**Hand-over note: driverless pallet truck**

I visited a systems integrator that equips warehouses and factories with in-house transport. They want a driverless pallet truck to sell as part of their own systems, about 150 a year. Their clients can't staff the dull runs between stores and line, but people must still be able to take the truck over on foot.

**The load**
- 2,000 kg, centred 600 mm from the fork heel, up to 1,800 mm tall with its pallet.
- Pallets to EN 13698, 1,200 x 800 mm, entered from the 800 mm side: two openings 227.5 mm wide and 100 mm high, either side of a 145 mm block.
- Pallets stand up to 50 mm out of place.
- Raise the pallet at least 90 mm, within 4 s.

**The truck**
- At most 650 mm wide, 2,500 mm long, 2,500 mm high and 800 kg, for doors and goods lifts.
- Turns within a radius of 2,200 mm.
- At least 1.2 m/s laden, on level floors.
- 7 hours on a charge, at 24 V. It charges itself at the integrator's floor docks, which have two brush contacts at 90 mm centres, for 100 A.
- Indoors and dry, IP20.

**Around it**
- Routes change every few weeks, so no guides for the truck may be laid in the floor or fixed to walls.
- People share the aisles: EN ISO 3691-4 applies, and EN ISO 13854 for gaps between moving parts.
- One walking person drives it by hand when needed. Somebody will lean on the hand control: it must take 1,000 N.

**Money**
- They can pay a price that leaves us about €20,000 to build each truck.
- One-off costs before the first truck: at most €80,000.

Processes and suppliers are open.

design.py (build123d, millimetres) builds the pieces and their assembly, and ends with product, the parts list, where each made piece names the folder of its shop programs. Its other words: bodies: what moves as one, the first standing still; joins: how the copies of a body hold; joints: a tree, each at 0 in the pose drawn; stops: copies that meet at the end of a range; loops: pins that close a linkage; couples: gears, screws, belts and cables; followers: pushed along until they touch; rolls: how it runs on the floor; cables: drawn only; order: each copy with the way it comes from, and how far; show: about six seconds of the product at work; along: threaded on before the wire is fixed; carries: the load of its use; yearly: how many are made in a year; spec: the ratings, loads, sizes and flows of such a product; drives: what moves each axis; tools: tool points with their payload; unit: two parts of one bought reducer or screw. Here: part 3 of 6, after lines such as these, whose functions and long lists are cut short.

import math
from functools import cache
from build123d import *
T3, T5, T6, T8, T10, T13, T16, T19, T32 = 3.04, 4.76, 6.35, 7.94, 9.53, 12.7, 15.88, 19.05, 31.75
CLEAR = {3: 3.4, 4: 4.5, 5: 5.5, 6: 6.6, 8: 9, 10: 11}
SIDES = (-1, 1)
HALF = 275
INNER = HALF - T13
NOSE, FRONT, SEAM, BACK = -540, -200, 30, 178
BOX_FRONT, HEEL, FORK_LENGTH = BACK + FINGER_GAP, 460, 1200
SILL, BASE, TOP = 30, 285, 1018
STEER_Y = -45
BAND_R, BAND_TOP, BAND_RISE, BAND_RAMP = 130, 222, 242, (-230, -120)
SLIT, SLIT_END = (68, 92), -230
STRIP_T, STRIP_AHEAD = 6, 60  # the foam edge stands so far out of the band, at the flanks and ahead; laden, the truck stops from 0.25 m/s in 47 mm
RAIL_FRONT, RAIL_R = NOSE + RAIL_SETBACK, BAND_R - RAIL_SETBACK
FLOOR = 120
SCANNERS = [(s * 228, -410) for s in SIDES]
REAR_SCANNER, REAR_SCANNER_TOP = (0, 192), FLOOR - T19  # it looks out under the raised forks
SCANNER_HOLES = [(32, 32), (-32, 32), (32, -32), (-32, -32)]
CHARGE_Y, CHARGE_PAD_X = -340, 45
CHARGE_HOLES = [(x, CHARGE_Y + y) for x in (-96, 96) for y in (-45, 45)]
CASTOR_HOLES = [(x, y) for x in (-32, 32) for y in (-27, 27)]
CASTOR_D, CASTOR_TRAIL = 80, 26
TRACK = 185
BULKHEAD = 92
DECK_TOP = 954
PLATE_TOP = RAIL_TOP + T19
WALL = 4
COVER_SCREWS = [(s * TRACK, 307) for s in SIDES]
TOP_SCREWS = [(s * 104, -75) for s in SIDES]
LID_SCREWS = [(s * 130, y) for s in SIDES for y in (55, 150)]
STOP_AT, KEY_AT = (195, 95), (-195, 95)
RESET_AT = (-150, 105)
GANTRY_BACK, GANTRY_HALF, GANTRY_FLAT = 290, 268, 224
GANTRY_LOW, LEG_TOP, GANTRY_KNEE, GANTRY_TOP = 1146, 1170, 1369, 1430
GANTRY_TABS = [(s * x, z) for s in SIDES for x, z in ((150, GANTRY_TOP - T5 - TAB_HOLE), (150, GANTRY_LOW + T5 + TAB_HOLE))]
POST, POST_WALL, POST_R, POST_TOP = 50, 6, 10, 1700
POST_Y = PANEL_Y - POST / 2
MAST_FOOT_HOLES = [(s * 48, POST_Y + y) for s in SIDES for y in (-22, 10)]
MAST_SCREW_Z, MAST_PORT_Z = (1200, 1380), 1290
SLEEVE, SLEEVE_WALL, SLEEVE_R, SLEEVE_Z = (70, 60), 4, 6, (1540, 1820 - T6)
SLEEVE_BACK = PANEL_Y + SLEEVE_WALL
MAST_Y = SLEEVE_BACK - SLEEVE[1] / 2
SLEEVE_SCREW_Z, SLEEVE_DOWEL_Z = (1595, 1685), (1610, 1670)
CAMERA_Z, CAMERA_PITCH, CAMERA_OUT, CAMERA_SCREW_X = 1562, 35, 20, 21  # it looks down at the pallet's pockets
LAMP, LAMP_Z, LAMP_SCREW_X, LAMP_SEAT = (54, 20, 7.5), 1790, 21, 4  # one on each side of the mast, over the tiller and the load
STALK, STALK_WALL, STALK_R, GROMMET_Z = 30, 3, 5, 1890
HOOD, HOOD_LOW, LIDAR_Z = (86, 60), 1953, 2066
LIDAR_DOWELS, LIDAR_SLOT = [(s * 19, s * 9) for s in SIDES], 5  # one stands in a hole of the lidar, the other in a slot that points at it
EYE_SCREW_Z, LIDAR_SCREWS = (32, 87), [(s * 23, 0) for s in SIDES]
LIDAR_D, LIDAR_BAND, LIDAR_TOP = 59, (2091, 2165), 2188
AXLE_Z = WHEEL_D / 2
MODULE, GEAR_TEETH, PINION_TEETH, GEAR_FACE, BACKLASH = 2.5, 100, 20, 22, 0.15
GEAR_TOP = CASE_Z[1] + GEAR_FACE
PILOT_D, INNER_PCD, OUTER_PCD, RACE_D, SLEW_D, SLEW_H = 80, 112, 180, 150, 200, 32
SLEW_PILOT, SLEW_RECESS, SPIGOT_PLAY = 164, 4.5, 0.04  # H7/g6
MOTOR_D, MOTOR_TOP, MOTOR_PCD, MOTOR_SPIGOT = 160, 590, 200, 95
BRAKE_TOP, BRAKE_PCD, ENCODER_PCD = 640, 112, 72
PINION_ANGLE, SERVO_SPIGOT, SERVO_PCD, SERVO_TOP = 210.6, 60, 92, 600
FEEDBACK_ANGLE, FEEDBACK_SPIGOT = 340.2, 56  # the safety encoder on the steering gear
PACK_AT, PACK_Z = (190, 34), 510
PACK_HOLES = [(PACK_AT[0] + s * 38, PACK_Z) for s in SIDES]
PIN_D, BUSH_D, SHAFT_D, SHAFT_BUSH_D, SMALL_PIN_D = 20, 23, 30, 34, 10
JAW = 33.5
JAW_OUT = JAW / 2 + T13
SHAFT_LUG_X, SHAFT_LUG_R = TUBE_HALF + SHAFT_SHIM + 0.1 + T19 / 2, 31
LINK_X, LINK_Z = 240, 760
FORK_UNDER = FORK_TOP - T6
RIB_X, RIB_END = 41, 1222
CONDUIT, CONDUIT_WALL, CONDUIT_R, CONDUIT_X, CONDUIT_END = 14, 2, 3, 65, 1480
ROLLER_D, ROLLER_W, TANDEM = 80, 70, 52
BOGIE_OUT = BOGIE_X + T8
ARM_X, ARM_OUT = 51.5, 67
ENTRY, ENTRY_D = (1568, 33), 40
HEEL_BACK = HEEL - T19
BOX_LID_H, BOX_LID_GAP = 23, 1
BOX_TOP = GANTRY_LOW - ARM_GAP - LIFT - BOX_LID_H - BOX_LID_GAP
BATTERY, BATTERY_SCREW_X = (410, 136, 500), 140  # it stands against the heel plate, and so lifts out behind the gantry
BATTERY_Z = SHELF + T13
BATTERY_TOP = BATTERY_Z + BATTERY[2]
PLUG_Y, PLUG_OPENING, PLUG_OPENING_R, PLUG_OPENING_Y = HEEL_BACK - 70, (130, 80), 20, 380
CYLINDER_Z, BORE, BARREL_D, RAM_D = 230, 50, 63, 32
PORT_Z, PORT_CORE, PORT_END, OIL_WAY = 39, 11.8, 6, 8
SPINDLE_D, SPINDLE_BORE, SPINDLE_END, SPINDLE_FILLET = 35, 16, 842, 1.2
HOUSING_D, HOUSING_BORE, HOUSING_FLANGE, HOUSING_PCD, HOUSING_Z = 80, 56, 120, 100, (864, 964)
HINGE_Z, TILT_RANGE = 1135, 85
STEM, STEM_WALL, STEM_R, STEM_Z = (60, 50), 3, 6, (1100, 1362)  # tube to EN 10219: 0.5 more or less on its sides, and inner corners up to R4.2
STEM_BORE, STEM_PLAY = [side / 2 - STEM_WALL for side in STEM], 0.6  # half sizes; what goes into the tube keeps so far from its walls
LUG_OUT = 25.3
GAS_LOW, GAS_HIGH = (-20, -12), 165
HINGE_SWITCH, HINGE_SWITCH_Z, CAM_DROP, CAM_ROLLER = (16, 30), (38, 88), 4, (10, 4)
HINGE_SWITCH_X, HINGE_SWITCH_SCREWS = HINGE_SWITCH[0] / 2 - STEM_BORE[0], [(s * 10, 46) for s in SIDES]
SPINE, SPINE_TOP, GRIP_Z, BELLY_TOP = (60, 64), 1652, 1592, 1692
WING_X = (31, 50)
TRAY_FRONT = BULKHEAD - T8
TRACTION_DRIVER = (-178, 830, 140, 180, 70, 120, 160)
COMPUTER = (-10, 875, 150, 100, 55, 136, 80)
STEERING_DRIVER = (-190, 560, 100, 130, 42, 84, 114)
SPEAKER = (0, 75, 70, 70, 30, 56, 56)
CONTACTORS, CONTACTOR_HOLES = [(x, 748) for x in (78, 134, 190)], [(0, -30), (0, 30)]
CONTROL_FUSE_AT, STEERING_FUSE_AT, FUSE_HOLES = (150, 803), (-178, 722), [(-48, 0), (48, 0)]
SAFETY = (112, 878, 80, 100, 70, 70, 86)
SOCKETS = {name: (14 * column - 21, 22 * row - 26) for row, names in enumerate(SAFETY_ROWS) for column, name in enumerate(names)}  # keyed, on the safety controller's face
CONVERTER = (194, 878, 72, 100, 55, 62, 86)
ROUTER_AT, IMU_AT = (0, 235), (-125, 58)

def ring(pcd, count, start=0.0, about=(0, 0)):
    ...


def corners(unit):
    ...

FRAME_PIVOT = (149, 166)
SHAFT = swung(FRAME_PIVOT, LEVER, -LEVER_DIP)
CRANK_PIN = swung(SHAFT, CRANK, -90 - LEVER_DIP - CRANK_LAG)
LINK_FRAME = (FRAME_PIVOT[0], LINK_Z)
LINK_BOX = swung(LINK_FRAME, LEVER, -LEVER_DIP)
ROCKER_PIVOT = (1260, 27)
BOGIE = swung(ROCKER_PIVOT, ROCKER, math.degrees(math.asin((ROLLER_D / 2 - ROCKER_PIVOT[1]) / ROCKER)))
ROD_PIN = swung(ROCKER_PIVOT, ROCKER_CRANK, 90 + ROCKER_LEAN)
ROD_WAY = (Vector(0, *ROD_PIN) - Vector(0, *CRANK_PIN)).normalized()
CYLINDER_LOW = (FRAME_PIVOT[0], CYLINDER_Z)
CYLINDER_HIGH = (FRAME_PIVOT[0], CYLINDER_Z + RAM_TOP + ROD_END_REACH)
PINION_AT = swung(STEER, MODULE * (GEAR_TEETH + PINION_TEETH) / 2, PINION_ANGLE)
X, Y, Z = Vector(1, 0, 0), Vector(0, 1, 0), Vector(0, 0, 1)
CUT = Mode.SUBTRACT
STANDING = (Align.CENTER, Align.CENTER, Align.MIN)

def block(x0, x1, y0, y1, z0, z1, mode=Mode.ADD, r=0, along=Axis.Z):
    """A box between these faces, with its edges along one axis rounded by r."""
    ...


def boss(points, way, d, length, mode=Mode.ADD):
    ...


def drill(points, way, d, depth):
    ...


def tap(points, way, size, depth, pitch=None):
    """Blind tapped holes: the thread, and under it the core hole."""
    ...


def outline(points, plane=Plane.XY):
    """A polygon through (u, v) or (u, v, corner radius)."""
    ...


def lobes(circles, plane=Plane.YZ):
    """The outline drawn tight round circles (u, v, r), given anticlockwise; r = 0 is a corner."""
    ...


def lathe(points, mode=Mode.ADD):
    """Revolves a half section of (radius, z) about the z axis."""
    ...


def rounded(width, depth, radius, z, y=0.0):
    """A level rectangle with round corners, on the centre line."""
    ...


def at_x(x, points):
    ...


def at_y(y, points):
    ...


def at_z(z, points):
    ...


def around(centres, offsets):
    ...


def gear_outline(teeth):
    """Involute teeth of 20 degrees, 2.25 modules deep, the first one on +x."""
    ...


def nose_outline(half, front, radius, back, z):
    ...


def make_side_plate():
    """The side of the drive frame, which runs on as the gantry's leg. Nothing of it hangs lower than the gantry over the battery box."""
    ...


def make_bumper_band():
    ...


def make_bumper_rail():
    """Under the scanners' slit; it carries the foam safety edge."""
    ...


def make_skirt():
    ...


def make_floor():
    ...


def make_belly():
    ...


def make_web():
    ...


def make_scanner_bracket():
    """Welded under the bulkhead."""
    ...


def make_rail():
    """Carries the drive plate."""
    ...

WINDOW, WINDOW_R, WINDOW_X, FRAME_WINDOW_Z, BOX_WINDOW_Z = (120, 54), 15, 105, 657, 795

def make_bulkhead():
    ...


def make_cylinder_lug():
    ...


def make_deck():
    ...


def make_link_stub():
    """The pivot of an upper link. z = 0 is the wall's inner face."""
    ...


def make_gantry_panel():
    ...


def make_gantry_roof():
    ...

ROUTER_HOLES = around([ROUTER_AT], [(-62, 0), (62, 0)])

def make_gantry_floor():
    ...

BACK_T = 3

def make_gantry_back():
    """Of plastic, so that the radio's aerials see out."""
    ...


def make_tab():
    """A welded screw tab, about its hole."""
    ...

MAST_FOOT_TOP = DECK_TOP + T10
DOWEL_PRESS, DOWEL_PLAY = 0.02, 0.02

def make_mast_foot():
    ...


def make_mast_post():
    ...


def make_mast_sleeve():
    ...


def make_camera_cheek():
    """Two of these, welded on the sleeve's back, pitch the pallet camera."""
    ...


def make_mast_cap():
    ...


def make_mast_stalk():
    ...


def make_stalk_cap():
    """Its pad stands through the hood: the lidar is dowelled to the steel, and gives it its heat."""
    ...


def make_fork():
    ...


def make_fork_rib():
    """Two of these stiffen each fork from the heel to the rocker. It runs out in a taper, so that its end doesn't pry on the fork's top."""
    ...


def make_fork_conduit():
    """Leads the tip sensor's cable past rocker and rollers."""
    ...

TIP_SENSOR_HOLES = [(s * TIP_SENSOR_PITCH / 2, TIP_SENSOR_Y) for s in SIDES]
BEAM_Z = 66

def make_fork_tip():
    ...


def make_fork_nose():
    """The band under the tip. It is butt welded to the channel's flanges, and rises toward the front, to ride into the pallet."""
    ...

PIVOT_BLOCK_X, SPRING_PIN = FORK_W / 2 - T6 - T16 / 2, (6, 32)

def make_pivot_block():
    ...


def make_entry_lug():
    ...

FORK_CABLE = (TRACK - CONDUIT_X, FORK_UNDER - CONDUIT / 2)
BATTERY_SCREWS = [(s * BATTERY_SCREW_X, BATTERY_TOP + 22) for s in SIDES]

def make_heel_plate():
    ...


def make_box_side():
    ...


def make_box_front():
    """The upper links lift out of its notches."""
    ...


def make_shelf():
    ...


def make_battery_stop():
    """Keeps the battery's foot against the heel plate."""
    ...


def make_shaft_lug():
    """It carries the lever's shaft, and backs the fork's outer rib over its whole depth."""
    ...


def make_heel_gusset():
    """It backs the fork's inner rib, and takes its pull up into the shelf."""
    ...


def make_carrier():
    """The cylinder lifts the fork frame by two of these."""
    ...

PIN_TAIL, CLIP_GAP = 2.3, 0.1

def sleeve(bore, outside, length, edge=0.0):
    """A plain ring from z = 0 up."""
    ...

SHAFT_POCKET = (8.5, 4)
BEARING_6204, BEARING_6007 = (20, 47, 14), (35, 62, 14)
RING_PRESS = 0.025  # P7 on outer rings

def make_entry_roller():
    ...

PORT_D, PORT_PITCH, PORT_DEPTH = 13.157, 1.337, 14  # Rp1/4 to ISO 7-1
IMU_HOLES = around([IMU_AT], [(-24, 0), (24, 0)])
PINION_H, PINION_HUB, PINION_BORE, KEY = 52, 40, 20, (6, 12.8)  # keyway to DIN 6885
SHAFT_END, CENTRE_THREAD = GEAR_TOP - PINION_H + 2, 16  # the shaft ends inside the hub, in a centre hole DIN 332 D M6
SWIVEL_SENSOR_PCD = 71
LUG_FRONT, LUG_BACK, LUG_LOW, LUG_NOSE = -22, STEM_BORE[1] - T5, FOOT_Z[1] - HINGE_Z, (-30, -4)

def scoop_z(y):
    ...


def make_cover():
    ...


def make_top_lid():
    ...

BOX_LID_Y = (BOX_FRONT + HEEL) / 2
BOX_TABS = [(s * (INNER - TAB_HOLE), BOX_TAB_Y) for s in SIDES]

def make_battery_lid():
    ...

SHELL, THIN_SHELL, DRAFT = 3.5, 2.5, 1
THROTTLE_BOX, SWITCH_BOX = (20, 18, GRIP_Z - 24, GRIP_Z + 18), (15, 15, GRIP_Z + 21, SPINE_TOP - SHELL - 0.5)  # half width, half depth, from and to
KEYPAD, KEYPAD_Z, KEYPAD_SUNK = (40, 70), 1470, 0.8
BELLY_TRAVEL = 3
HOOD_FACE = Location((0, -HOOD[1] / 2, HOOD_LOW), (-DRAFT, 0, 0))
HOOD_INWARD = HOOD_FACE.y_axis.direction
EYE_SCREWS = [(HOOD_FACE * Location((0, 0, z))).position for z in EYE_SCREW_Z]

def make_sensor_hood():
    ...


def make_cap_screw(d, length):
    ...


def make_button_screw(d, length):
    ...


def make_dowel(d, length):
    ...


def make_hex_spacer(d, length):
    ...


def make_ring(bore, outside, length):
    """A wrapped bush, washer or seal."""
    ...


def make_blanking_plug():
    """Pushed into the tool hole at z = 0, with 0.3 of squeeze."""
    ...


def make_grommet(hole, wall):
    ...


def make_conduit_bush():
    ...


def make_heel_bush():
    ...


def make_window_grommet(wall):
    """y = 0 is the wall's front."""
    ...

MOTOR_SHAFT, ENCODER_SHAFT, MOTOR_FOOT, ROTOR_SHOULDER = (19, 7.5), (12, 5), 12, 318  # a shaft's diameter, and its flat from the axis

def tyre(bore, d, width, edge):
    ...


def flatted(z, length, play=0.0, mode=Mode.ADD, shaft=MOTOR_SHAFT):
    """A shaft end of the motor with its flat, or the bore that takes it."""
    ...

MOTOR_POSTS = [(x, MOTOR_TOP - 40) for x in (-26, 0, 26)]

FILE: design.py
@cache
def make_traction_motor():
    with BuildPart() as part:
        boss([(0, 0, PLATE_TOP)], Z, MOTOR_D - 12, MOTOR_TOP - PLATE_TOP)
        boss([(0, 0, z) for z in (PLATE_TOP, MOTOR_TOP - 30)], Z, MOTOR_D, 30)
        with Locations((0, 0, PLATE_TOP + 30)), PolarLocations(MOTOR_D / 2 - 4, 24):
            Box(7, 5, MOTOR_TOP - PLATE_TOP - 60, align=STANDING)
        with Locations((0, 0, PLATE_TOP)), PolarLocations(MOTOR_PCD / 2 - 8, 4, 45):
            Box(38, 24, MOTOR_FOOT, align=STANDING)
        boss([(0, 0, PLATE_TOP)], -Z, MOTOR_SPIGOT - SPIGOT_PLAY, 10)
        block(-96, -70, -42, 42, MOTOR_TOP - 65, MOTOR_TOP - 15, r=5, along=Axis.X)
        boss([(-96, y, z) for y, z in MOTOR_POSTS], -X, 12, 12)
        drill([(0, 0, PLATE_TOP - 10)], Z, 25.1, MOTOR_TOP - PLATE_TOP + 10)
        drill([(0, 0, 389.8)], Z, 91, 150.4)
        drill(at_z(PLATE_TOP, ring(MOTOR_PCD, 4, 45)), Z, CLEAR[8], MOTOR_FOOT)
        drill(at_z(MOTOR_TOP, ring(BRAKE_PCD, 3, 90)), -Z, 6, 14)
    return part.part


@cache
def make_traction_rotor():
    with BuildPart() as part:
        flatted(ROTOR_SHOULDER - 50, 50)
        lathe([(0, ROTOR_SHOULDER), (12.5, ROTOR_SHOULDER), (12.5, 390), (45, 390), (45, 540), (12.5, 540), (12.5, MOTOR_TOP), (0, MOTOR_TOP)])
        flatted(MOTOR_TOP, 26)
        flatted(MOTOR_TOP + 26, BRAKE_TOP - MOTOR_TOP, shaft=ENCODER_SHAFT)
    return part.part


@cache
def make_brake():
    with BuildPart() as part:
        lathe([(49, MOTOR_TOP), (65, MOTOR_TOP), (65, BRAKE_TOP - 2), (63, BRAKE_TOP), (20, BRAKE_TOP), (20, MOTOR_TOP + 10.3), (49, MOTOR_TOP + 10.3)])
        block(60, 76, -10, 10, BRAKE_TOP - 26, BRAKE_TOP - 8, r=2)
        block(-8, 8, -78, -62, MOTOR_TOP + 12, MOTOR_TOP + 24, r=3)  # the hand release, drawn as one with the case
        boss([(0, -72, MOTOR_TOP + 24)], Z, 8, 60)
        boss([(0, -72, MOTOR_TOP + 84)], Z, 16, 24)
        drill(at_z(MOTOR_TOP, ring(BRAKE_PCD, 3, 90)), Z, CLEAR[6], BRAKE_TOP - MOTOR_TOP)
        drill(at_z(BRAKE_TOP, ring(ENCODER_PCD, 2, 90)), -Z, 4, 10)
    return part.part


@cache
def make_brake_disc():
    with BuildPart() as part:
        boss([(0, 0, MOTOR_TOP + 0.2)], Z, 96, 9.9)
        boss([(0, 0, MOTOR_TOP + 0.2)], Z, 36, 24)
        flatted(MOTOR_TOP, 30, 0.02, CUT)
    return part.part


@cache
def make_encoder():
    with BuildPart() as part:
        boss([(0, 0, 0)], Z, 58, 38)
        block(-7, 7, -43, 43, 0, 3, r=5)
        boss([(26, 0, 22)], X, 14, 16)
        drill([(0, 0, 0)], Z, 14, 2)
        drill([(0, 0, 1.9)], Z, 20.2, 26.2)
        drill(at_z(0, ring(ENCODER_PCD, 2, 90)), Z, CLEAR[4], 3)
    return part.part


@cache
def make_encoder_hub():
    with BuildPart() as part:
        boss([(0, 0, 2)], Z, 20, 26)
        flatted(0, 30, 0.02, CUT, ENCODER_SHAFT)
    return part.part


SLEW_STEP, SLEW_SEAT, SLEW_DOWEL_LENGTH = 5, 23.5, 30
SLEW_DOWEL_HOLE = 8.3  # the spigot centres the ring, and the dowel only clocks it


@cache
def make_slew_inner():
    r = RACE_D / 2
    with BuildPart() as part:
        lathe([(PILOT_D / 2, 0), (r, 0), (r, 13), (r + 5, 18), (r, 23), (r, SLEW_H), (PILOT_D / 2, SLEW_H)])
        drill(at_z(0, ring(INNER_PCD, 6, 30)), Z, CLEAR[8], SLEW_H)
        drill(at_z(SLEW_SEAT, ring(INNER_PCD, 6, 30)), Z, 14.5, SLEW_H)
    return part.part


@cache
def make_slew_outer():
    r, pilot, face = RACE_D / 2 + 0.1, (SLEW_PILOT - SPIGOT_PLAY) / 2, SLEW_STEP + SLEW_H
    lip = face + SLEW_RECESS - 0.5
    with BuildPart() as part:
        lathe([(r, SLEW_STEP), (SLEW_D / 2, SLEW_STEP), (SLEW_D / 2, face), (pilot, face), (pilot, lip - 1), (pilot - 1, lip), (r, lip), (r, 23), (r + 5, 18), (r, 13)])
        drill(at_z(SLEW_STEP, ring(OUTER_PCD, 8, 22.5)), Z, 8, SLEW_H)
        drill([(OUTER_PCD / 2, 0, face)], -Z, SLEW_DOWEL_HOLE, 13)
    return part.part


SERVO_FOOT, SERVO_PLUG, SERVO_PLUG_Z = 10, 44, (SERVO_TOP - 55, SERVO_TOP - 18)
NECK_END = GEAR_TOP + 2  # of the reducer, whose bearings reach down to the pinion


@cache
def make_steering_motor():
    with BuildPart() as part:
        block(-40, 40, -40, 40, PLATE_TOP, PLATE_TOP + SERVO_FOOT, r=8)
        boss([(0, 0, PLATE_TOP)], -Z, SERVO_SPIGOT - SPIGOT_PLAY, T19)
        boss([(0, 0, NECK_END)], Z, SERVO_SPIGOT - 2, PLATE_TOP - NECK_END)
        boss([(0, 0, PLATE_TOP)], Z, 76, 105)
        block(-31, 31, -31, 31, PLATE_TOP + 105, SERVO_TOP - 35, r=12)
        boss([(0, 0, SERVO_TOP - 35)], Z, 58, 35)
        boss([(0, 0, z) for z in SERVO_PLUG_Z], -X, 16, SERVO_PLUG)
        drill([(0, 0, NECK_END)], Z, 30.1, PLATE_TOP + 32 - NECK_END)
        drill(at_z(PLATE_TOP, ring(SERVO_PCD, 4, 45)), Z, CLEAR[6], SERVO_FOOT)
    return part.part


@cache
def make_steering_shaft():
    with BuildPart() as part:
        boss([(0, 0, GEAR_TOP)], -Z, PINION_BORE - 0.02, GEAR_TOP - SHAFT_END)
        boss([(0, 0, GEAR_TOP)], Z, 30, PLATE_TOP + 31.8 - GEAR_TOP)
        block(0, KEY[1] - 0.3, 0.02 - KEY[0] / 2, KEY[0] / 2 - 0.02, GEAR_TOP - PINION_H + 6, GEAR_TOP - 6)
        tap([(0, 0, SHAFT_END)], Z, 6, CENTRE_THREAD)
    return part.part


FEEDBACK_H = 46


@cache
def make_steering_encoder():
    with BuildPart() as part:
        boss([(0, 0, PLATE_TOP)], Z, 58, FEEDBACK_H - 8)
        boss([(0, 0, PLATE_TOP)], Z, 16, FEEDBACK_H)
        block(-43, 43, -7, 7, PLATE_TOP, PLATE_TOP + FOOT, r=5)
        boss([(0, 0, PLATE_TOP)], -Z, FEEDBACK_SPIGOT - SPIGOT_PLAY, 10)
        boss([(0, 0, NECK_END)], Z, 30, PLATE_TOP - NECK_END)
        drill([(0, 0, NECK_END)], Z, 10.1, 50)
        drill(at_z(PLATE_TOP, ring(ENCODER_PCD, 2)), Z, CLEAR[4], FOOT)
    return part.part


@cache
def make_steering_encoder_pinion():
    with BuildPart() as part:
        extrude(gear_outline(PINION_TEETH).moved(Location((0, 0, GEAR_TOP - 16))), 12, dir=Z)
        boss([(0, 0, GEAR_TOP - 16)], Z, 10, NECK_END + 49.8 - GEAR_TOP + 16)
    return part.part


CASTOR_PLATE = 6


@cache
def make_castor_plate():
    with BuildPart() as part:
        block(-44, 44, -38, 38, FLOOR - CASTOR_PLATE, FLOOR, r=10)
        boss([(0, 0, 104)], Z, 64, 10)
        drill([(0, 0, 104)], Z, 30.1, 10)
        drill(at_z(FLOOR - CASTOR_PLATE, CASTOR_HOLES), Z, CLEAR[8], CASTOR_PLATE)
    return part.part


@cache
def make_castor_fork():
    """With its swing arm and elastomer spring, which give a few millimetres; they are drawn rigid"""
    with BuildPart() as part:
        boss([(0, 0, 94)], Z, 64, 9.9)
        boss([(0, 0, 94)], Z, 30, 19.8)
        for x in (-22, 17):
            extrude(lobes([(CASTOR_TRAIL, CASTOR_D / 2, 13), (22, 96, 0), (-22, 96, 0), (-30, 62, 10)], Plane.YZ.offset(x)), 5)
        boss([(-22, -30, 62)], X, 12, 44)
        boss([(0, -26, 66)], Z, 24, 30)
        boss([(-25, CASTOR_TRAIL, CASTOR_D / 2)], X, 12, 50)
    return part.part


@cache
def make_castor_wheel():
    return tyre(12.1, CASTOR_D, 33.6, 6)


CORE_D = 62


@cache
def make_roller_core():
    seat, half = (BEARING_6204[1] - RING_PRESS) / 2, ROLLER_W / 2
    with BuildPart() as part:
        end = [(20, half - BEARING_6204[2]), (seat, half - BEARING_6204[2]), (seat, half - 0.5), (seat + 0.5, half), (CORE_D / 2, half)]
        lathe(end + [(r, -z) for r, z in reversed(end)])
    return part.part


@cache
def make_roller_tyre():
    return tyre(CORE_D, ROLLER_D, ROLLER_W, 4)


@cache
def make_power_pack():
    """Tank below, valve block in the middle, motor above; z = 0 at the port."""
    back = BULKHEAD - PACK_AT[1]
    with BuildPart() as part:
        block(-52, 52, -52, back, -25, 25, r=3)
        lathe([(0, -150), (54, -150, 14), (54, -25), (0, -25)])
        lathe([(0, 25), (55, 25), (55, 165, 10), (0, 165)])
        boss([(0, -52, 0)], -Y, 20, 14)  # lowering valve
        boss([(0, -66, 0)], -Y, 36, 40)
        boss([(34, -52, 0)], -Y, 18, 22)  # relief valve
        boss([(-30, -38, -55)], -Y, 24, 26)  # filler and breather
        boss([(s * 22, -20, 165) for s in SIDES], Z, 12, 12)
        drill([(0, back, 0)], -Y, PORT_D, PORT_DEPTH)
        drill([(x - PACK_AT[0], back, 0) for x, _ in PACK_HOLES], -Y, 10, 22)
    return part.part


# ---------------------------------------------------------------- bought electrics

FOOT = 3  # the flange of a unit, under its screws
POST_LENGTH = 12


def flange(unit):
    """The back plate of a unit that hangs on a wall; y = 0 is the wall."""
    block(-unit[2] / 2, unit[2] / 2, -FOOT, 0, -unit[3] / 2, unit[3] / 2, r=4, along=Axis.Y)
    drill(at_y(0, corners((0, 0, *unit[2:]))), -Y, CLEAR[5], FOOT)


DRIVER_POSTS = [(x, -55) for x in (-40, -20, 0, 20, 40)]


@cache
def make_traction_driver():
    with BuildPart() as part:
        flange(TRACTION_DRIVER)
        block(-52, 52, -TRACTION_DRIVER[4] + POST_LENGTH, -FOOT, -86, 86, r=8, along=Axis.Y)
        boss(at_y(POST_LENGTH - TRACTION_DRIVER[4], DRIVER_POSTS), -Y, 12, POST_LENGTH)
        block(-30, 30, -TRACTION_DRIVER[4], -FOOT, 35, 62, r=4, along=Axis.Y)
    return part.part


@cache
def make_steering_driver():
    with BuildPart() as part:
        flange(STEERING_DRIVER)
        block(-35, 35, -STEERING_DRIVER[4] + 8, -FOOT, -62, 62, r=6, along=Axis.Y)
        for z in (-30, 30):
            block(-28, 28, -STEERING_DRIVER[4], -FOOT, z - 9, z + 9)
    return part.part


# The middles of its keyed sockets, which stand 4 out of its sides
COMPUTER_SOCKETS = {"board": (-52, -36, -41), "battery": (-57, -29, -25), "inertial": (-57, -14, -13), "drives": (-57, -34, 13), "speaker": (57, -24, 25),
                    "lidar": (15, -27, 31), "pallet camera": (5, -27, 31), "radio": (15, -37, 31), "obstacle camera": (5, -37, 31), "lamp": (25, -32, 31)}


@cache
def make_computer():
    with BuildPart() as part:
        flange(COMPUTER)
        block(-57, 57, -COMPUTER[4] + 10, -FOOT, -41, 31)
        for x in range(-54, 55, 12):
            block(x - 2, x + 2, -COMPUTER[4], -FOOT, -41, 31)
        for x, y, z in COMPUTER_SOCKETS.values():
            block(x - 4, x + 4, y - 4, y + 4, z - 4, z + 4)
    return part.part


@cache
def make_speaker():
    with BuildPart() as part:
        flange(SPEAKER)
        boss([(0, -FOOT, 0)], -Y, 62, SPEAKER[4] - FOOT)
        drill([(0, -SPEAKER[4], 0)], Y, 52, 4)
    return part.part


CONTACTOR_POST_X, CONTACTOR_DEEP = 12, 58
CONTACTOR_POSTS = [(s * CONTACTOR_POST_X, -CONTACTOR_DEEP - POST_LENGTH, 0) for s in SIDES]


@cache
def make_contactor():
    with BuildPart() as part:
        block(-12, 12, -FOOT, 0, -37, 37, r=5, along=Axis.Y)
        block(-24, 24, -CONTACTOR_DEEP, 0, -23, 23, r=6, along=Axis.Y)
        boss(CONTACTOR_POSTS, Y, 12, POST_LENGTH)
        drill(CONTACTOR_POSTS, Y, 6, POST_LENGTH)
        drill(at_y(0, CONTACTOR_HOLES), -Y, CLEAR[5], FOOT)
    return part.part


BRANCH_FUSE, BRANCH_TERMINAL = (20, 11), (16, 4)


@cache
def make_branch_fuse():
    """It stands on a contactor's post, at z = 0."""
    width, high = BRANCH_FUSE
    with BuildPart() as part:
        block(-width / 2, width / 2, -width / 2, width / 2, 0, high, r=3)
        boss([(0, 0, high)], Z, *BRANCH_TERMINAL)
        drill([(0, 0, 0)], Z, CLEAR[6], high + BRANCH_TERMINAL[1])
    return part.part


@cache
def make_fuse():
    with BuildPart() as part:
        block(-56, 56, -FOOT, 0, -12, 12, r=4, along=Axis.Y)
        block(-41, 41, -26, 0, -12, 12)
        block(-16, 16, -34, -26, -10, 10)
        boss([(s * 30, -26, 0) for s in SIDES], -Y, 12, POST_LENGTH)
        drill(at_y(0, FUSE_HOLES), -Y, CLEAR[5], FOOT)
    return part.part


def module(unit, face):
    """A case with a keyed terminal strip above and below; its face lies so far behind the unit's depth."""
    half, high = unit[2] / 2 - 10, unit[3] / 2 - 4
    flange(unit)
    block(-half, half, face - unit[4], -FOOT, 5 - high, high - 5, r=4, along=Axis.Y)
    block(4 - half, half - 4, -44, -20, -high, high)


@cache
def make_safety_controller():
    with BuildPart() as part:
        module(SAFETY, 6)
        for x, z in SOCKETS.values():
            block(x - 5, x + 5, -SAFETY[4], -FOOT, z - 7, z + 7)
    return part.part


@cache
def make_converter():
    with BuildPart() as part:
        module(CONVERTER, 0)
    return part.part


@cache
def make_router():
    with BuildPart() as part:
        block(-69, 69, -12, 12, 0, FOOT, r=4)
        block(-54, 54, -34, 34, 0, 30, r=5)
        boss([(s * 38, 22, 30) for s in SIDES], Z, 10, 150)
        drill([(x - ROUTER_AT[0], 0, 0) for x, _ in ROUTER_HOLES], Z, CLEAR[4], FOOT)
    return part.part


@cache
def make_inertial_sensor():
    with BuildPart() as part:
        block(-31, 31, -10, 10, 0, FOOT, r=4)
        block(-17, 17, -17, 17, 0, 24, r=3)
        drill([(x - IMU_AT[0], 0, 0) for x, _ in IMU_HOLES], Z, CLEAR[5], FOOT)
    return part.part


SENSOR_LENGTH = 55


@cache
def make_barrel_sensor():
    """M12 x 1."""
    with BuildPart() as part:
        boss([(0, 0, 0)], Z, 12, SENSOR_LENGTH)
        boss([(0, 0, SENSOR_LENGTH)], Z, 8, 6)
    return part.part


TIP_SENSOR_H = 20


@cache
def make_tip_sensor():
    with BuildPart() as part:
        block(-15, 15, -10, 18, -TIP_SENSOR_H, 0, r=2)
        boss([(0, 18, BEAM_Z - FORK_UNDER)], Y, 10, 6)
        drill([(x, 0, 0) for x, _ in TIP_SENSOR_HOLES], -Z, CLEAR[3], TIP_SENSOR_H)
    return part.part


SCANNER_BODY = 22


@cache
def make_scanner():
    """Hangs from z = 0."""
    with BuildPart() as part:
        block(-40, 40, -40, 40, -SCANNER_BODY, 0, r=8)
        lathe([(0, -SCANNER_BODY), (30, -SCANNER_BODY), (36, -54), (36, -66, 6), (0, -66)])
        drill(at_z(0, SCANNER_HOLES), -Z, CLEAR[5], SCANNER_BODY)
    return part.part


CHARGE_BLOCK, CHARGE_WEB, CHARGE_SEAT, CHARGE_BOSS = (220, 120, 12), 5, 8, 14
CHARGE_PAD, CHARGE_STUD = (60, 64, 4), 36
CHARGE_NUT, CHARGE_WASHER, TERMINAL_NUT = 5, (10.5, 20, 2), 8.4
LUG_PALM, LUG_REACH, LUG_HIGH = 3, 20, 23

@cache
def make_charge_block():
    """Each pad lies 3 mm deep in a channel of its own, which the dock's brush runs into."""
    width, depth, thick = CHARGE_BLOCK
    with BuildPart() as part:
        block(-width / 2, width / 2, -depth / 2, depth / 2, -thick, 0, r=8)
        for s in SIDES:
            block(s * CHARGE_PAD_X - CHARGE_PAD[0] / 2 - 0.5, s * CHARGE_PAD_X + CHARGE_PAD[0] / 2 + 0.5, -depth / 2, depth / 2, -thick, -CHARGE_WEB, CUT)
        boss([(s * CHARGE_PAD_X, 0, 0) for s in SIDES], Z, 24, CHARGE_BOSS)
        drill([(s * CHARGE_PAD_X, 0, -CHARGE_WEB) for s in SIDES], Z, 10.2, CHARGE_WEB + CHARGE_BOSS)
        drill([(x, y - CHARGE_Y, 0) for x, y in CHARGE_HOLES], -Z, CLEAR[6], thick)
        drill([(x, y - CHARGE_Y, -CHARGE_SEAT) for x, y in CHARGE_HOLES], -Z, 12, thick)
    return part.part


@cache
def make_charge_pad():
    width, depth, thick = CHARGE_PAD
    with BuildPart() as part:
        block(-width / 2, width / 2, -depth / 2, depth / 2, -CHARGE_WEB - thick, -CHARGE_WEB)
        chamfer(part.edges().filter_by(Axis.X).group_by(Axis.Z)[0], thick - 1)
        boss([(0, 0, -CHARGE_WEB)], Z, 10, CHARGE_WEB + CHARGE_STUD)
    return part.part


@cache
def make_charge_lug():
    """Its barrel stands up, behind the stud."""
    with BuildPart() as part:
        extrude(lobes([(0, 0, 10), (0, LUG_REACH, 5)], Plane.XY), LUG_PALM)
        boss([(0, LUG_REACH, 0)], Z, 9, LUG_HIGH)
        drill([(0, 0, 0)], Z, CHARGE_WASHER[0], LUG_PALM)
    return part.part


@cache
def make_contact_strip():
    """A foam cushion with a switch behind its skin. It trips in the first 3 mm, and crushes to a quarter of its depth."""
    out, low = HALF + T8, SILL - 2
    with BuildPart() as part:
        extrude(nose_outline(out + STRIP_T, NOSE - STRIP_AHEAD, BAND_R + STRIP_T, SLIT_END, low), SLIT[0] - 1 - low)
        fillet(part.edges().filter_by(lambda e: e.center().Y < SLIT_END - 1 and e.bounding_box().size.Z < 1), STRIP_T - 1)
        extrude(nose_outline(out, RAIL_FRONT, RAIL_R, SLIT_END, low), SLIT[0] - low, mode=CUT)
    return part.part


BATTERY_TAB, BATTERY_PLUG, PLUG_IN = 5, (84, 36, 100), 25


@cache
def make_battery():
    """y = 0 is the wall that it is screwed to."""
    width, depth, high = BATTERY
    with BuildPart() as part:
        block(-width / 2, width / 2, -depth, 0, 0, high, r=6)
        for x, z in BATTERY_SCREWS:
            block(x - 18, x + 18, -BATTERY_TAB, 0, high, z - BATTERY_Z + 15)
            drill([(x, 0, z - BATTERY_Z)], -Y, CLEAR[8], BATTERY_TAB)
        for s in SIDES:
            block(s * 182, s * 190, -depth / 2 - 40, 40 - depth / 2, high - 10, high + 36, r=9, along=Axis.X)  # lifting handle
            block(s * 182, s * 190, -depth / 2 - 32, 32 - depth / 2, high, high + 28, CUT)
        extrude(rounded(BATTERY_PLUG[0] + 8, BATTERY_PLUG[1] + 8, 8, high, PLUG_Y - HEEL_BACK), PLUG_IN)  # socket
        extrude(plug_nose(high, PLUG_Y - HEEL_BACK), PLUG_IN, mode=CUT)
    return part.part


def plug_nose(z, y=0.0, tight=0.0):
    """The cut corner is its key."""
    half, deep = BATTERY_PLUG[0] / 2, (BATTERY_PLUG[1] + tight) / 2
    return outline([(-half, y - deep, 4), (half, y - deep, 4), (half, y + deep - 10), (half - 10, y + deep), (-half, y + deep, 4)], Plane.XY.offset(z))


@cache
def make_battery_plug():
    """Pulled by its handle, it isolates the truck."""
    width, _, high = BATTERY_PLUG
    with BuildPart() as part:
        extrude(plug_nose(0, tight=0.04), high)
        block(-width / 2 - 10, width / 2 + 10, -7, 7, high - 12, high + 62, r=14, along=Axis.Y)
        block(-width / 2, width / 2, -7, 7, high, high + 48, CUT, r=6, along=Axis.Y)
    return part.part


BUTTON_TRAVEL = 4


@cache
def make_stop_button():
    """The bezel, whose barrel goes through the lid at z = 0."""
    with BuildPart() as part:
        lathe([(8.1, -20), (11, -20), (11, 0), (15, 0), (15, 8), (13, 12), (8.1, 12)])
    return part.part


@cache
def make_stop_mushroom():
    with BuildPart() as part:
        lathe([(0, -14), (8, -14), (8, 12 + BUTTON_TRAVEL), (11, 12 + BUTTON_TRAVEL), (11, 27), (20, 30), (20, 46, 7), (0, 48)])
    return part.part


@cache
def make_key_switch():  # with the key out; its barrel is drawn as one with its case
    with BuildPart() as part:
        lathe([(0, -20), (11, -20), (11, 0), (17, 0), (17, 11, 3), (0, 11)])
        block(-5, 5, -1, 1, 3, 11, CUT)
    return part.part


@cache
def make_reset_button():  # flush and lit; its cap is drawn as one with its bezel
    with BuildPart() as part:
        lathe([(0, -20), (11, -20), (11, 0), (14.5, 0), (14, 3), (11, 3), (11, 2), (0, 2)])
    return part.part


@cache
def make_status_lamp():
    """Its smoked lens is dark until it lights, and shines sideways too."""
    width, high, thick = LAMP
    with BuildPart() as part:
        block(-width / 2, width / 2, -high / 2, high / 2, 0, thick, r=6)
        fillet(part.edges().group_by(Axis.Z)[-1], 2)
        drill([(s * LAMP_SCREW_X, 0, 0) for s in SIDES], Z, CLEAR[3], thick)
        drill([(s * LAMP_SCREW_X, 0, LAMP_SEAT) for s in SIDES], Z, 6.5, thick)
    return part.part


@cache
def make_contact_block():
    """Screws onto the barrel of a button, and clamps the lid."""
    with BuildPart() as part:
        boss([(0, 0, 0)], -Z, 30, 12)
        block(-15, 15, -15, 15, -46, -12, r=3)
        drill([(0, 0, 0)], -Z, 22, 19)
    return part.part


@cache
def make_lidar():
    r, (low, top) = LIDAR_D / 2, LIDAR_BAND
    with BuildPart() as part:
        lathe([(0, LIDAR_Z), (r, LIDAR_Z), (r, low), (r - 4, low), (r - 4, top), (r, top), (r - 1, LIDAR_TOP - 2, 9), (0, LIDAR_TOP)])
        drill(at_z(LIDAR_Z, LIDAR_SCREWS), Z, 4, 12)
        hole, slot = LIDAR_DOWELS
        with BuildSketch(Plane.XY.offset(LIDAR_Z)):
            with Locations(hole):
                Circle((4 + DOWEL_PLAY) / 2)
            with Locations(slot):
                SlotOverall(LIDAR_SLOT, 4 + DOWEL_PLAY, rotation=math.degrees(math.atan2(slot[1] - hole[1], slot[0] - hole[0])))
        extrude(amount=6, mode=CUT)
    return part.part


@cache
def make_lidar_window():
    return sleeve(LIDAR_D - 8, LIDAR_D, LIDAR_BAND[1] - LIDAR_BAND[0])


EYE_Z = (12, 103)


@cache
def make_obstacle_camera():
    """On the hood's front, from its rim up; it looks down at the way ahead."""
    low, top = EYE_Z
    with BuildPart() as part:
        extrude(outline([(0, low), (0, top), (-40, top, 8), (-40, top - 26, 20), (-20, low, 10)], Plane.YZ), 27, both=True)
        fillet(part.edges().filter_by(lambda e: abs(e.center().X) > 26 and e.center().Y < -1), 6)
        boss([(s * 13, -30, top - 44) for s in SIDES], Vector(0, -0.96, -0.28), 13, 6)
        drill([(0, 0, z) for z in EYE_SCREW_Z], -Y, 4, 9)
    return part.part


CAMERA_FOOT = 4


@cache
def make_pallet_camera():
    with BuildPart() as part:
        block(-32, 32, 0, 44, -19, 19, r=8, along=Axis.Y)
        boss([(0, 44, 0)], Y, 24, 5)
        drill([(s * CAMERA_SCREW_X, 0, 0) for s in SIDES], Y, CLEAR[4], 44)
        drill([(s * CAMERA_SCREW_X, CAMERA_FOOT, 0) for s in SIDES], Y, 8, 44)
    return part.part


SWIVEL_SENSOR_H, SWIVEL_HUB = 22, (46, 18)


@cache
def make_swivel_sensor():
    with BuildPart() as part:
        boss([(0, 0, 0)], -Z, HOUSING_D + 2, SWIVEL_SENSOR_H)
        drill([(0, 0, 0)], -Z, SWIVEL_HUB[0] + 0.4, SWIVEL_SENSOR_H)
        drill([(0, 0, -SWIVEL_SENSOR_H / 2)], -Y, 6, HOUSING_D)  # for the hub's set screw
        drill(at_z(0, ring(SWIVEL_SENSOR_PCD, 2)), -Z, CLEAR[4], SWIVEL_SENSOR_H)
    return part.part


@cache
def make_swivel_sensor_hub():
    with BuildPart() as part:
        add(sleeve(SPINDLE_D + 0.04, *SWIVEL_HUB))
        drill([(0, 0, SWIVEL_HUB[1] / 2)], -Y, 4, SWIVEL_HUB[0])
    return part.part


@cache
def make_hinge_switch():
    """About the hinge, on the stem's left wall and its centre line, over the lug."""
    thick, width = HINGE_SWITCH
    with BuildPart() as part:
        block(-STEM_BORE[0], thick - STEM_BORE[0], -width / 2, width / 2, *HINGE_SWITCH_Z, r=2)
        drill([(HINGE_SWITCH_X, 0, HINGE_SWITCH_Z[0])], Z, 8.1, 21)
        drill(at_x(-STEM_BORE[0], HINGE_SWITCH_SCREWS), X, 4, 9)
    return part.part


@cache
def make_hinge_plunger():
    """Pressed in, as it is when the tiller stands upright. Its roller is drawn as one with it"""
    d, width = CAM_ROLLER
    with BuildPart() as part:
        boss([(HINGE_SWITCH_X - width / 2, 0, LUG_BACK + d / 2)], X, d, width)
        boss([(HINGE_SWITCH_X, 0, LUG_BACK + d / 2 - 1)], Z, 8, HINGE_SWITCH_Z[0] + 21 - LUG_BACK - d / 2)
    return part.part


GAS_LENGTH = math.dist(GAS_LOW, (0, GAS_HIGH))
GAS_TUBE = 108
GAS_SPACER = (SMALL_PIN_D + 0.2, 14, 16)  # one on each side of the tube's eye, which is narrow enough to pass the hinge switch


@cache
def make_gas_rod():
    """From its eye, along z."""
    half = LUG_OUT - T10 - 0.3
    with BuildPart() as part:
        boss([(-half, 0, 0)], X, 13, 2 * half)
        boss([(0, 0, 0)], Z, 8, GAS_LENGTH - GAS_TUBE + 30)
        drill([(-half, 0, 0)], X, 8.1, 2 * half)
    return part.part


@cache
def make_gas_tube():
    half = STEM_BORE[0] - STEM_PLAY - GAS_SPACER[2] - 0.2
    with BuildPart() as part:
        boss([(-half, 0, GAS_LENGTH)], X, 14, 2 * half)
        lathe([(4.05, GAS_LENGTH - GAS_TUBE), (9, GAS_LENGTH - GAS_TUBE, 2), (9, GAS_LENGTH - 12, 3), (5, GAS_LENGTH - 12), (5, GAS_LENGTH), (0, GAS_LENGTH),
               (0, GAS_LENGTH - 20), (4.05, GAS_LENGTH - 20)])
        drill([(-half, 0, GAS_LENGTH)], X, SMALL_PIN_D + 0.05, 2 * half)
    return part.part


@cache
def make_throttle():
    with BuildPart() as part:
        half, deep, low, top = THROTTLE_BOX
        block(-half, half, -deep, deep, low - GRIP_Z, top - GRIP_Z)
        drill([(-20, 0, 0)], X, 8.1, 40)
    return part.part


@cache
def make_throttle_shaft():
    with BuildPart() as part:
        boss([(-62, 0, 0)], X, 8, 124)
        for s in SIDES:
            for z in SIDES:
                block(s * WING_X[0], s * 62, -5, 5, z * 3.25, z * 5, CUT)
    return part.part


@cache
def make_belly_switch():
    with BuildPart() as part:
        half, deep, low, top = SWITCH_BOX
        block(-half, half, -deep, deep, low - SPINE_TOP, top - SPINE_TOP)
        drill([(0, 0, -20 - BELLY_TRAVEL)], Z, 12.1, 20 + BELLY_TRAVEL)
    return part.part


@cache
def make_belly_plunger():
    with BuildPart() as part:
        boss([(0, 0, -20)], Z, 12, 20 + BELLY_TOP - THIN_SHELL - SPINE_TOP)
    return part.part


@cache
def make_keypad():
    """Lift, lower and horn."""
    with BuildPart() as part:
        block(-KEYPAD[0] / 2, KEYPAD[0] / 2, 0, 1.5, -KEYPAD[1] / 2, KEYPAD[1] / 2, r=6, along=Axis.Y)
        boss([(0, 1.5, z) for z in (-22, 0, 22)], Y, 17, 2)
    return part.part


# ---------------------------------------------------------------- places


def on(point, way=Z, x_dir=None):
    """The place whose z axis points this way."""
    return Location(Plane(point, x_dir=x_dir, z_dir=way))


def each(points, way=Z):
    return [on(p, way) for p in points]


def pair(x, y=0.0, z=0.0):
    return [Location((s * x, y, z)) for s in SIDES]


def both_forks(offsets, y=0.0, z=0.0):
    """Points at these distances from the middle of the left fork, then of the right one."""
    return [(s * TRACK + x, y, z) for s in SIDES for x in offsets]


def either(x):
    return (-x, x)


LUG_X = JAW / 2 + T13 / 2
STEER_AXIS, HINGE = Location((0, STEER_Y, 0)), Location((0, STEER_Y, HINGE_Z))
WHEEL = on((0, STEER_Y, AXLE_Z), X, Y)
CYLINDER = Location((0, *CYLINDER_LOW))
RODS = [on((s * TRACK, *CRANK_PIN), ROD_WAY, X) for s in SIDES]
ROLLERS = [(s * TRACK, BOGIE[0] + y, BOGIE[1]) for s in SIDES for y in either(TANDEM)]
GAS = on((0, STEER_Y + GAS_LOW[0], HINGE_Z + GAS_LOW[1]), Vector(0, -GAS_LOW[0], GAS_HIGH - GAS_LOW[1]), X)
STUBS = [(s, (s * INNER, *pivot)) for pivot in (LINK_FRAME, LINK_BOX) for s in SIDES]
LINK_MIDDLE, BUSH_LENGTH, LONG_BUSH = LINK_X + T16 / 2, 15, 30
PINION = Location((*PINION_AT, GEAR_TOP), (0, 0, PINION_ANGLE - 180)) * Rotation(180, 0, 0)
CAMERA = Location((0, SLEEVE_BACK + CAMERA_OUT, CAMERA_Z), (-CAMERA_PITCH, 0, 0))
LAMPS = [on((0, MAST_Y + s * SLEEVE[1] / 2, LAMP_Z), s * Y, X) for s in SIDES]
CYLINDER_PORT, PACK_PORT = CYLINDER * on((BARREL_D / 2, 0, PORT_Z), X), on((PACK_AT[0], BULKHEAD, PACK_Z), Y, -Z)
SHAFT_SCREW_Z = SHAFT[1] - SHAFT_D / 2 + SHAFT_POCKET[1] + 0.45 - 20
SCANNER_SEATS = at_z(FLOOR, SCANNERS) + at_z(REAR_SCANNER_TOP, [REAR_SCANNER])
# The middle of each clevis pin, and the way that it is pushed in
CLEVISES = [((s * TRACK, *pivot), s) for pivot in (FRAME_PIVOT, CRANK_PIN, ROD_PIN) for s in SIDES] + [((0, *CYLINDER_LOW), -1), ((0, *CYLINDER_HIGH), -1)]
SMALL_PINS = [((s * TRACK, *ENTRY), s) for s in SIDES] + [((0, STEER_Y, HINGE_Z + z), -1) for z in (0, GAS_HIGH)]
BOGIE_PINS = [((s * TRACK, *BOGIE), 1) for s in SIDES]
AXLES = [(middle, 1) for middle in ROLLERS]
BUSHES = ([(s * TRACK, *FRAME_PIVOT) for s in SIDES] + [(s * LINK_MIDDLE, *pivot) for s in SIDES for pivot in (LINK_FRAME, LINK_BOX)]
          + [(s * TRACK + x, *pivot) for s in SIDES for x in either((ARM_X + ARM_OUT) / 2) for pivot in (ROCKER_PIVOT, BOGIE)])
EYES = [(s * TRACK, *pivot) for pivot in (ROD_PIN, CRANK_PIN) for s in SIDES] + [(0, *CYLINDER_LOW)]
# What a pair of spacers flanks: its middle and its half width
FLANKED = [(middle, BOGIE_OUT) for middle, _ in BOGIE_PINS] + [((s * TRACK, *FRAME_PIVOT), T19 / 2 + 0.3) for s in SIDES]
SENSOR_GAP = 3
COVER_POST, LID_POST, BOX_LID_POST, BOARD_POST = 35, TOP - WALL - DECK_TOP, BOX_LID_GAP + BOX_LID_H - WALL, 10
WASHER = (6.4, 12, 1.6)
GANTRY_SEATS = each(at_y(GANTRY_BACK, GANTRY_TABS), Y)
COVER_SEATS = each(at_y(FRONT, COVER_SCREWS), -Y) + each([(x, y, scoop_z(y + WASHER[1] / 2)) for x, y in TOP_SCREWS])
LID_SEATS = each(at_z(TOP, LID_SCREWS) + at_z(BOX_TOP + BOX_LID_GAP + BOX_LID_H, BOX_TABS))
ON_WASHER = Location((0, 0, WASHER[2]))
LUG_SEAT = SILL + CHARGE_BOSS + CHARGE_NUT
FUSED_POSTS = [(x + s * CONTACTOR_POST_X, TRAY_FRONT - CONTACTOR_DEEP - POST_LENGTH, z) for (x, z), s in zip(CONTACTORS[1:], SIDES)]  # to the pump, and to the charging pad


def heads(pins, half):
    return [on(Vector(middle) - X * way * half, X * way) for middle, way in pins]


def clips(pins, half):
    return [on(Vector(middle) + X * way * (half + CLIP_GAP), X * way, Z) for middle, way in pins]


# The faces that the 20 mm circlips hold, each through a shim
RETAINED = [(CLEVISES, JAW_OUT), (BOGIE_PINS, ARM_OUT), (AXLES, BOGIE_OUT), ([(p, -s) for s, p in STUBS], INNER - LINK_X)]


def hung(unit, wall=TRAY_FRONT):
    return Location((unit[0], wall, unit[1]))


if __name__ == "__main__":
    assembly = Compound(children=[
        *[p * make_side_plate() for p in pair(HALF - T13 / 2)],  # Side plate
        Location() * make_bumper_band(),  # Bumper band-1
        Location() * make_bumper_rail(),  # Bumper rail-1
        Location() * make_skirt(),  # Skirt-1
        Location() * make_floor(),  # Floor plate-1
        Location() * make_belly(),  # Belly plate-1
        Location() * make_web(),  # Web-1
        *[p * make_rail() for p in pair(TRACK)],  # Frame rib
        Location() * make_bulkhead(),  # Bulkhead-1
        *[p * make_window_grommet(T13) for p in pair(WINDOW_X, BULKHEAD, FRAME_WINDOW_Z)],  # Bulkhead grommet
        *[p * make_cylinder_lug() for p in pair(LUG_X)],  # Cylinder lug
        Location() * make_scanner_bracket(),  # Scanner bracket-1
        *[on((s * (HALF + T8), *FRAME_PIVOT), s * X) * make_blanking_plug() for s in SIDES],  # Blanking plug
        Location() * make_deck(),  # Deck-1
        *[on(p, -s * X) * make_link_stub() for s, p in STUBS],  # Link stub
        Location() * make_gantry_panel(),  # Gantry panel-1
        Location() * make_gantry_roof(),  # Gantry roof-1
        Location() * make_gantry_floor(),  # Gantry floor-1
        Location() * make_gantry_back(),  # Gantry back-1
        *[on((x, GANTRY_BACK - BACK_T, z), Y, X if z > GANTRY_KNEE else -X) * make_tab() for x, z in GANTRY_TABS],  # Tab
        *[on((x, y, BOX_TOP), Z, Y * math.copysign(1, x)) * make_tab() for x, y in BOX_TABS],  # Tab
        *[p * ON_WASHER * make_button_screw(6, 12) for p in GANTRY_SEATS],  # Gantry screw
        *[p * make_ring(*WASHER) for p in GANTRY_SEATS + COVER_SEATS + LID_SEATS],  # Panel washer
        Location() * make_contact_strip(),  # Contact strip-1

        Location() * make_cover(),  # Cover-1
        *[p * ON_WASHER * make_button_screw(6, 16) for p in COVER_SEATS],  # Cover screw
        *[p * make_hex_spacer(6, COVER_POST) for p in each(at_z(DECK_TOP, TOP_SCREWS))],  # Cover post
        *[p * make_ring(6.2, 12, 2.4) for p in each(at_z(DECK_TOP + COVER_POST, TOP_SCREWS))],  # Cover washer
        Location() * make_top_lid(),  # Top lid-1
        *[p * make_hex_spacer(6, LID_POST) for p in each(at_z(DECK_TOP, LID_SCREWS))],  # Lid post
        *[p * ON_WASHER * make_button_screw(6, 12) for p in LID_SEATS],  # Lid screw
        Location((0, BOX_LID_Y, BOX_TOP + BOX_LID_GAP)) * make_battery_lid(),  # Battery lid-1
        *[p * make_hex_spacer(6, BOX_LID_POST) for p in each(at_z(BOX_TOP, BOX_TABS))],  # Battery lid post
        Location((*STOP_AT, TOP)) * make_stop_button(),  # Stop button-1
        Location((*STOP_AT, TOP)) * make_stop_mushroom(),  # Stop mushroom-1
        Location((*KEY_AT, TOP)) * make_key_switch(),  # Key switch-1
        Location((*RESET_AT, TOP)) * make_reset_button(),  # Reset button-1
        *[p * make_contact_block() for p in each(at_z(TOP - WALL, [KEY_AT, STOP_AT, RESET_AT]))],  # Contact block

        Location((0, POST_Y, 0)) * make_mast_foot(),  # Mast foot-1
        Location((0, POST_Y, 0)) * make_mast_post(),  # Mast post-1
        Location((0, MAST_Y, 0)) * make_mast_sleeve(),  # Mast sleeve-1
        *[p * make_dowel(6, 10) for p in each([(0, SLEEVE_BACK, z) for z in SLEEVE_DOWEL_Z], -Y)],  # Mast dowel
        *[p * make_camera_cheek() for p in pair(CAMERA_SCREW_X, SLEEVE_BACK, CAMERA_Z)],  # Camera cheek
        *[p * make_status_lamp() for p in LAMPS],  # Status lamp
        *[p * Location((s * LAMP_SCREW_X, 0, LAMP_SEAT)) * make_cap_screw(3, 8) for p in LAMPS for s in SIDES],  # Lamp screw
        Location((0, MAST_Y, SLEEVE_Z[1])) * make_mast_cap(),  # Mast cap-1
        Location((0, MAST_Y, 0)) * make_mast_stalk(),  # Mast stalk-1
        Location((0, MAST_Y, 0)) * make_stalk_cap(),  # Stalk cap-1
        *[p * make_cap_screw(8, 20) for p in each(at_z(MAST_FOOT_TOP, MAST_FOOT_HOLES))],  # Mast foot screw
        *[p * make_button_screw(6, 12) for p in each([(0, BACK, z) for z in MAST_SCREW_Z] + [(0, SLEEVE_BACK, z) for z in SLEEVE_SCREW_Z], Y)],  # Mast screw
        Location((0, MAST_Y, 0)) * make_sensor_hood(),  # Sensor hood-1
        Location((0, MAST_Y, 0)) * make_lidar(),  # Lidar-1
        Location((0, MAST_Y, LIDAR_BAND[0])) * make_lidar_window(),  # Lidar window-1
        *[p * make_cap_screw(4, 20) for p in each(at_z(LIDAR_Z - T10, around([(0, MAST_Y)], LIDAR_SCREWS)), -Z)],  # Lidar screw
        *[p * make_dowel(4, 12) for p in each(at_z(LIDAR_Z - 7, around([(0, MAST_Y)], LIDAR_DOWELS)))],  # Lidar dowel
        Location((0, MAST_Y, 0)) * HOOD_FACE * make_obstacle_camera(),  # Obstacle camera-1
        *[on(p + Y * MAST_Y + HOOD_INWARD * SHELL * math.cos(math.radians(DRAFT)), HOOD_INWARD) * make_cap_screw(4, 10) for p in EYE_SCREWS],  # Obstacle camera screw
        on((0, MAST_Y - STALK / 2, GROMMET_Z), -Y) * make_grommet(12, STALK_WALL),  # Grommet-1
        on((0, BACK, MAST_PORT_Z), Y) * make_grommet(16, T5 + POST_WALL),  # Radio grommet-1
        on((0, SLEEVE_BACK, CAMERA_Z), Y) * make_grommet(16, SLEEVE_WALL + POST_WALL),  # Camera grommet-1
        CAMERA * make_pallet_camera(),  # Pallet camera-1
        *[CAMERA * on((s * CAMERA_SCREW_X, CAMERA_FOOT, 0), Y) * make_cap_screw(4, 12) for s in SIDES],  # Pallet camera screw
        Location((*ROUTER_AT, GANTRY_LOW + T5)) * make_router(),  # Radio-1
        *[p * make_cap_screw(4, 8) for p in each(at_z(GANTRY_LOW + T5 + FOOT, ROUTER_HOLES))],  # Radio screw

        *[p * make_fork() for p in pair(TRACK)],  # Fork
        *[Location(p) * make_fork_rib() for p in both_forks(either(RIB_X))],  # Fork rib
        *[on((s * FORK_CABLE[0], HEEL, FORK_CABLE[1]), Y, X) * make_fork_conduit() for s in SIDES],  # Fork conduit
        *[on((s * FORK_CABLE[0], CONDUIT_END, FORK_CABLE[1]), Y, X) * make_conduit_bush() for s in SIDES],  # Conduit bush
        *[on((s * FORK_CABLE[0], HEEL_BACK, FORK_CABLE[1]), -Y) * make_heel_bush() for s in SIDES],  # Heel bush
        *[p * make_fork_tip() for p in pair(TRACK)],  # Fork tip
        *[p * make_fork_nose() for p in pair(TRACK)],  # Fork nose
        *[Location(p) * make_pivot_block() for p in both_forks(either(PIVOT_BLOCK_X))],  # Pivot block
        *[Location(p) * make_entry_lug() for p in both_forks(either(STEM[0] / 2 - T6 / 2))],  # Entry lug
        *[p * make_entry_roller() for p in heads(SMALL_PINS[:2], STEM[0] / 2 - T6 - 0.5)],  # Entry roller
        Location() * make_heel_plate(),  # Heel plate-1
        *[p * make_box_side() for p in pair(HALF - T13 / 2)],  # Box side
        Location() * make_box_front(),  # Box front-1
        *[p * make_window_grommet(T16) for p in pair(WINDOW_X, BOX_FRONT, BOX_WINDOW_Z)],  # Box grommet
        Location() * make_shelf(),  # Battery shelf-1
        Location() * make_battery_stop(),  # Battery stop-1
        *[p * make_shaft_lug() for p in pair(SHAFT_LUG_X)],  # Shaft lug
        *[p * make_heel_gusset() for p in pair(TRACK - RIB_X)],  # Heel gusset
        *[p * make_carrier() for p in pair(LUG_X)],  # Carrier
        Location((0, HEEL_BACK, BATTERY_Z)) * make_battery(),  # Battery-1
        *[p * make_cap_screw(8, 16) for p in each(at_y(HEEL_BACK - BATTERY_TAB, BATTERY_SCREWS), -Y)],  # Battery screw
        Location((0, PLUG_Y, BATTERY_TOP)) * make_battery_plug(),  # Battery plug-1
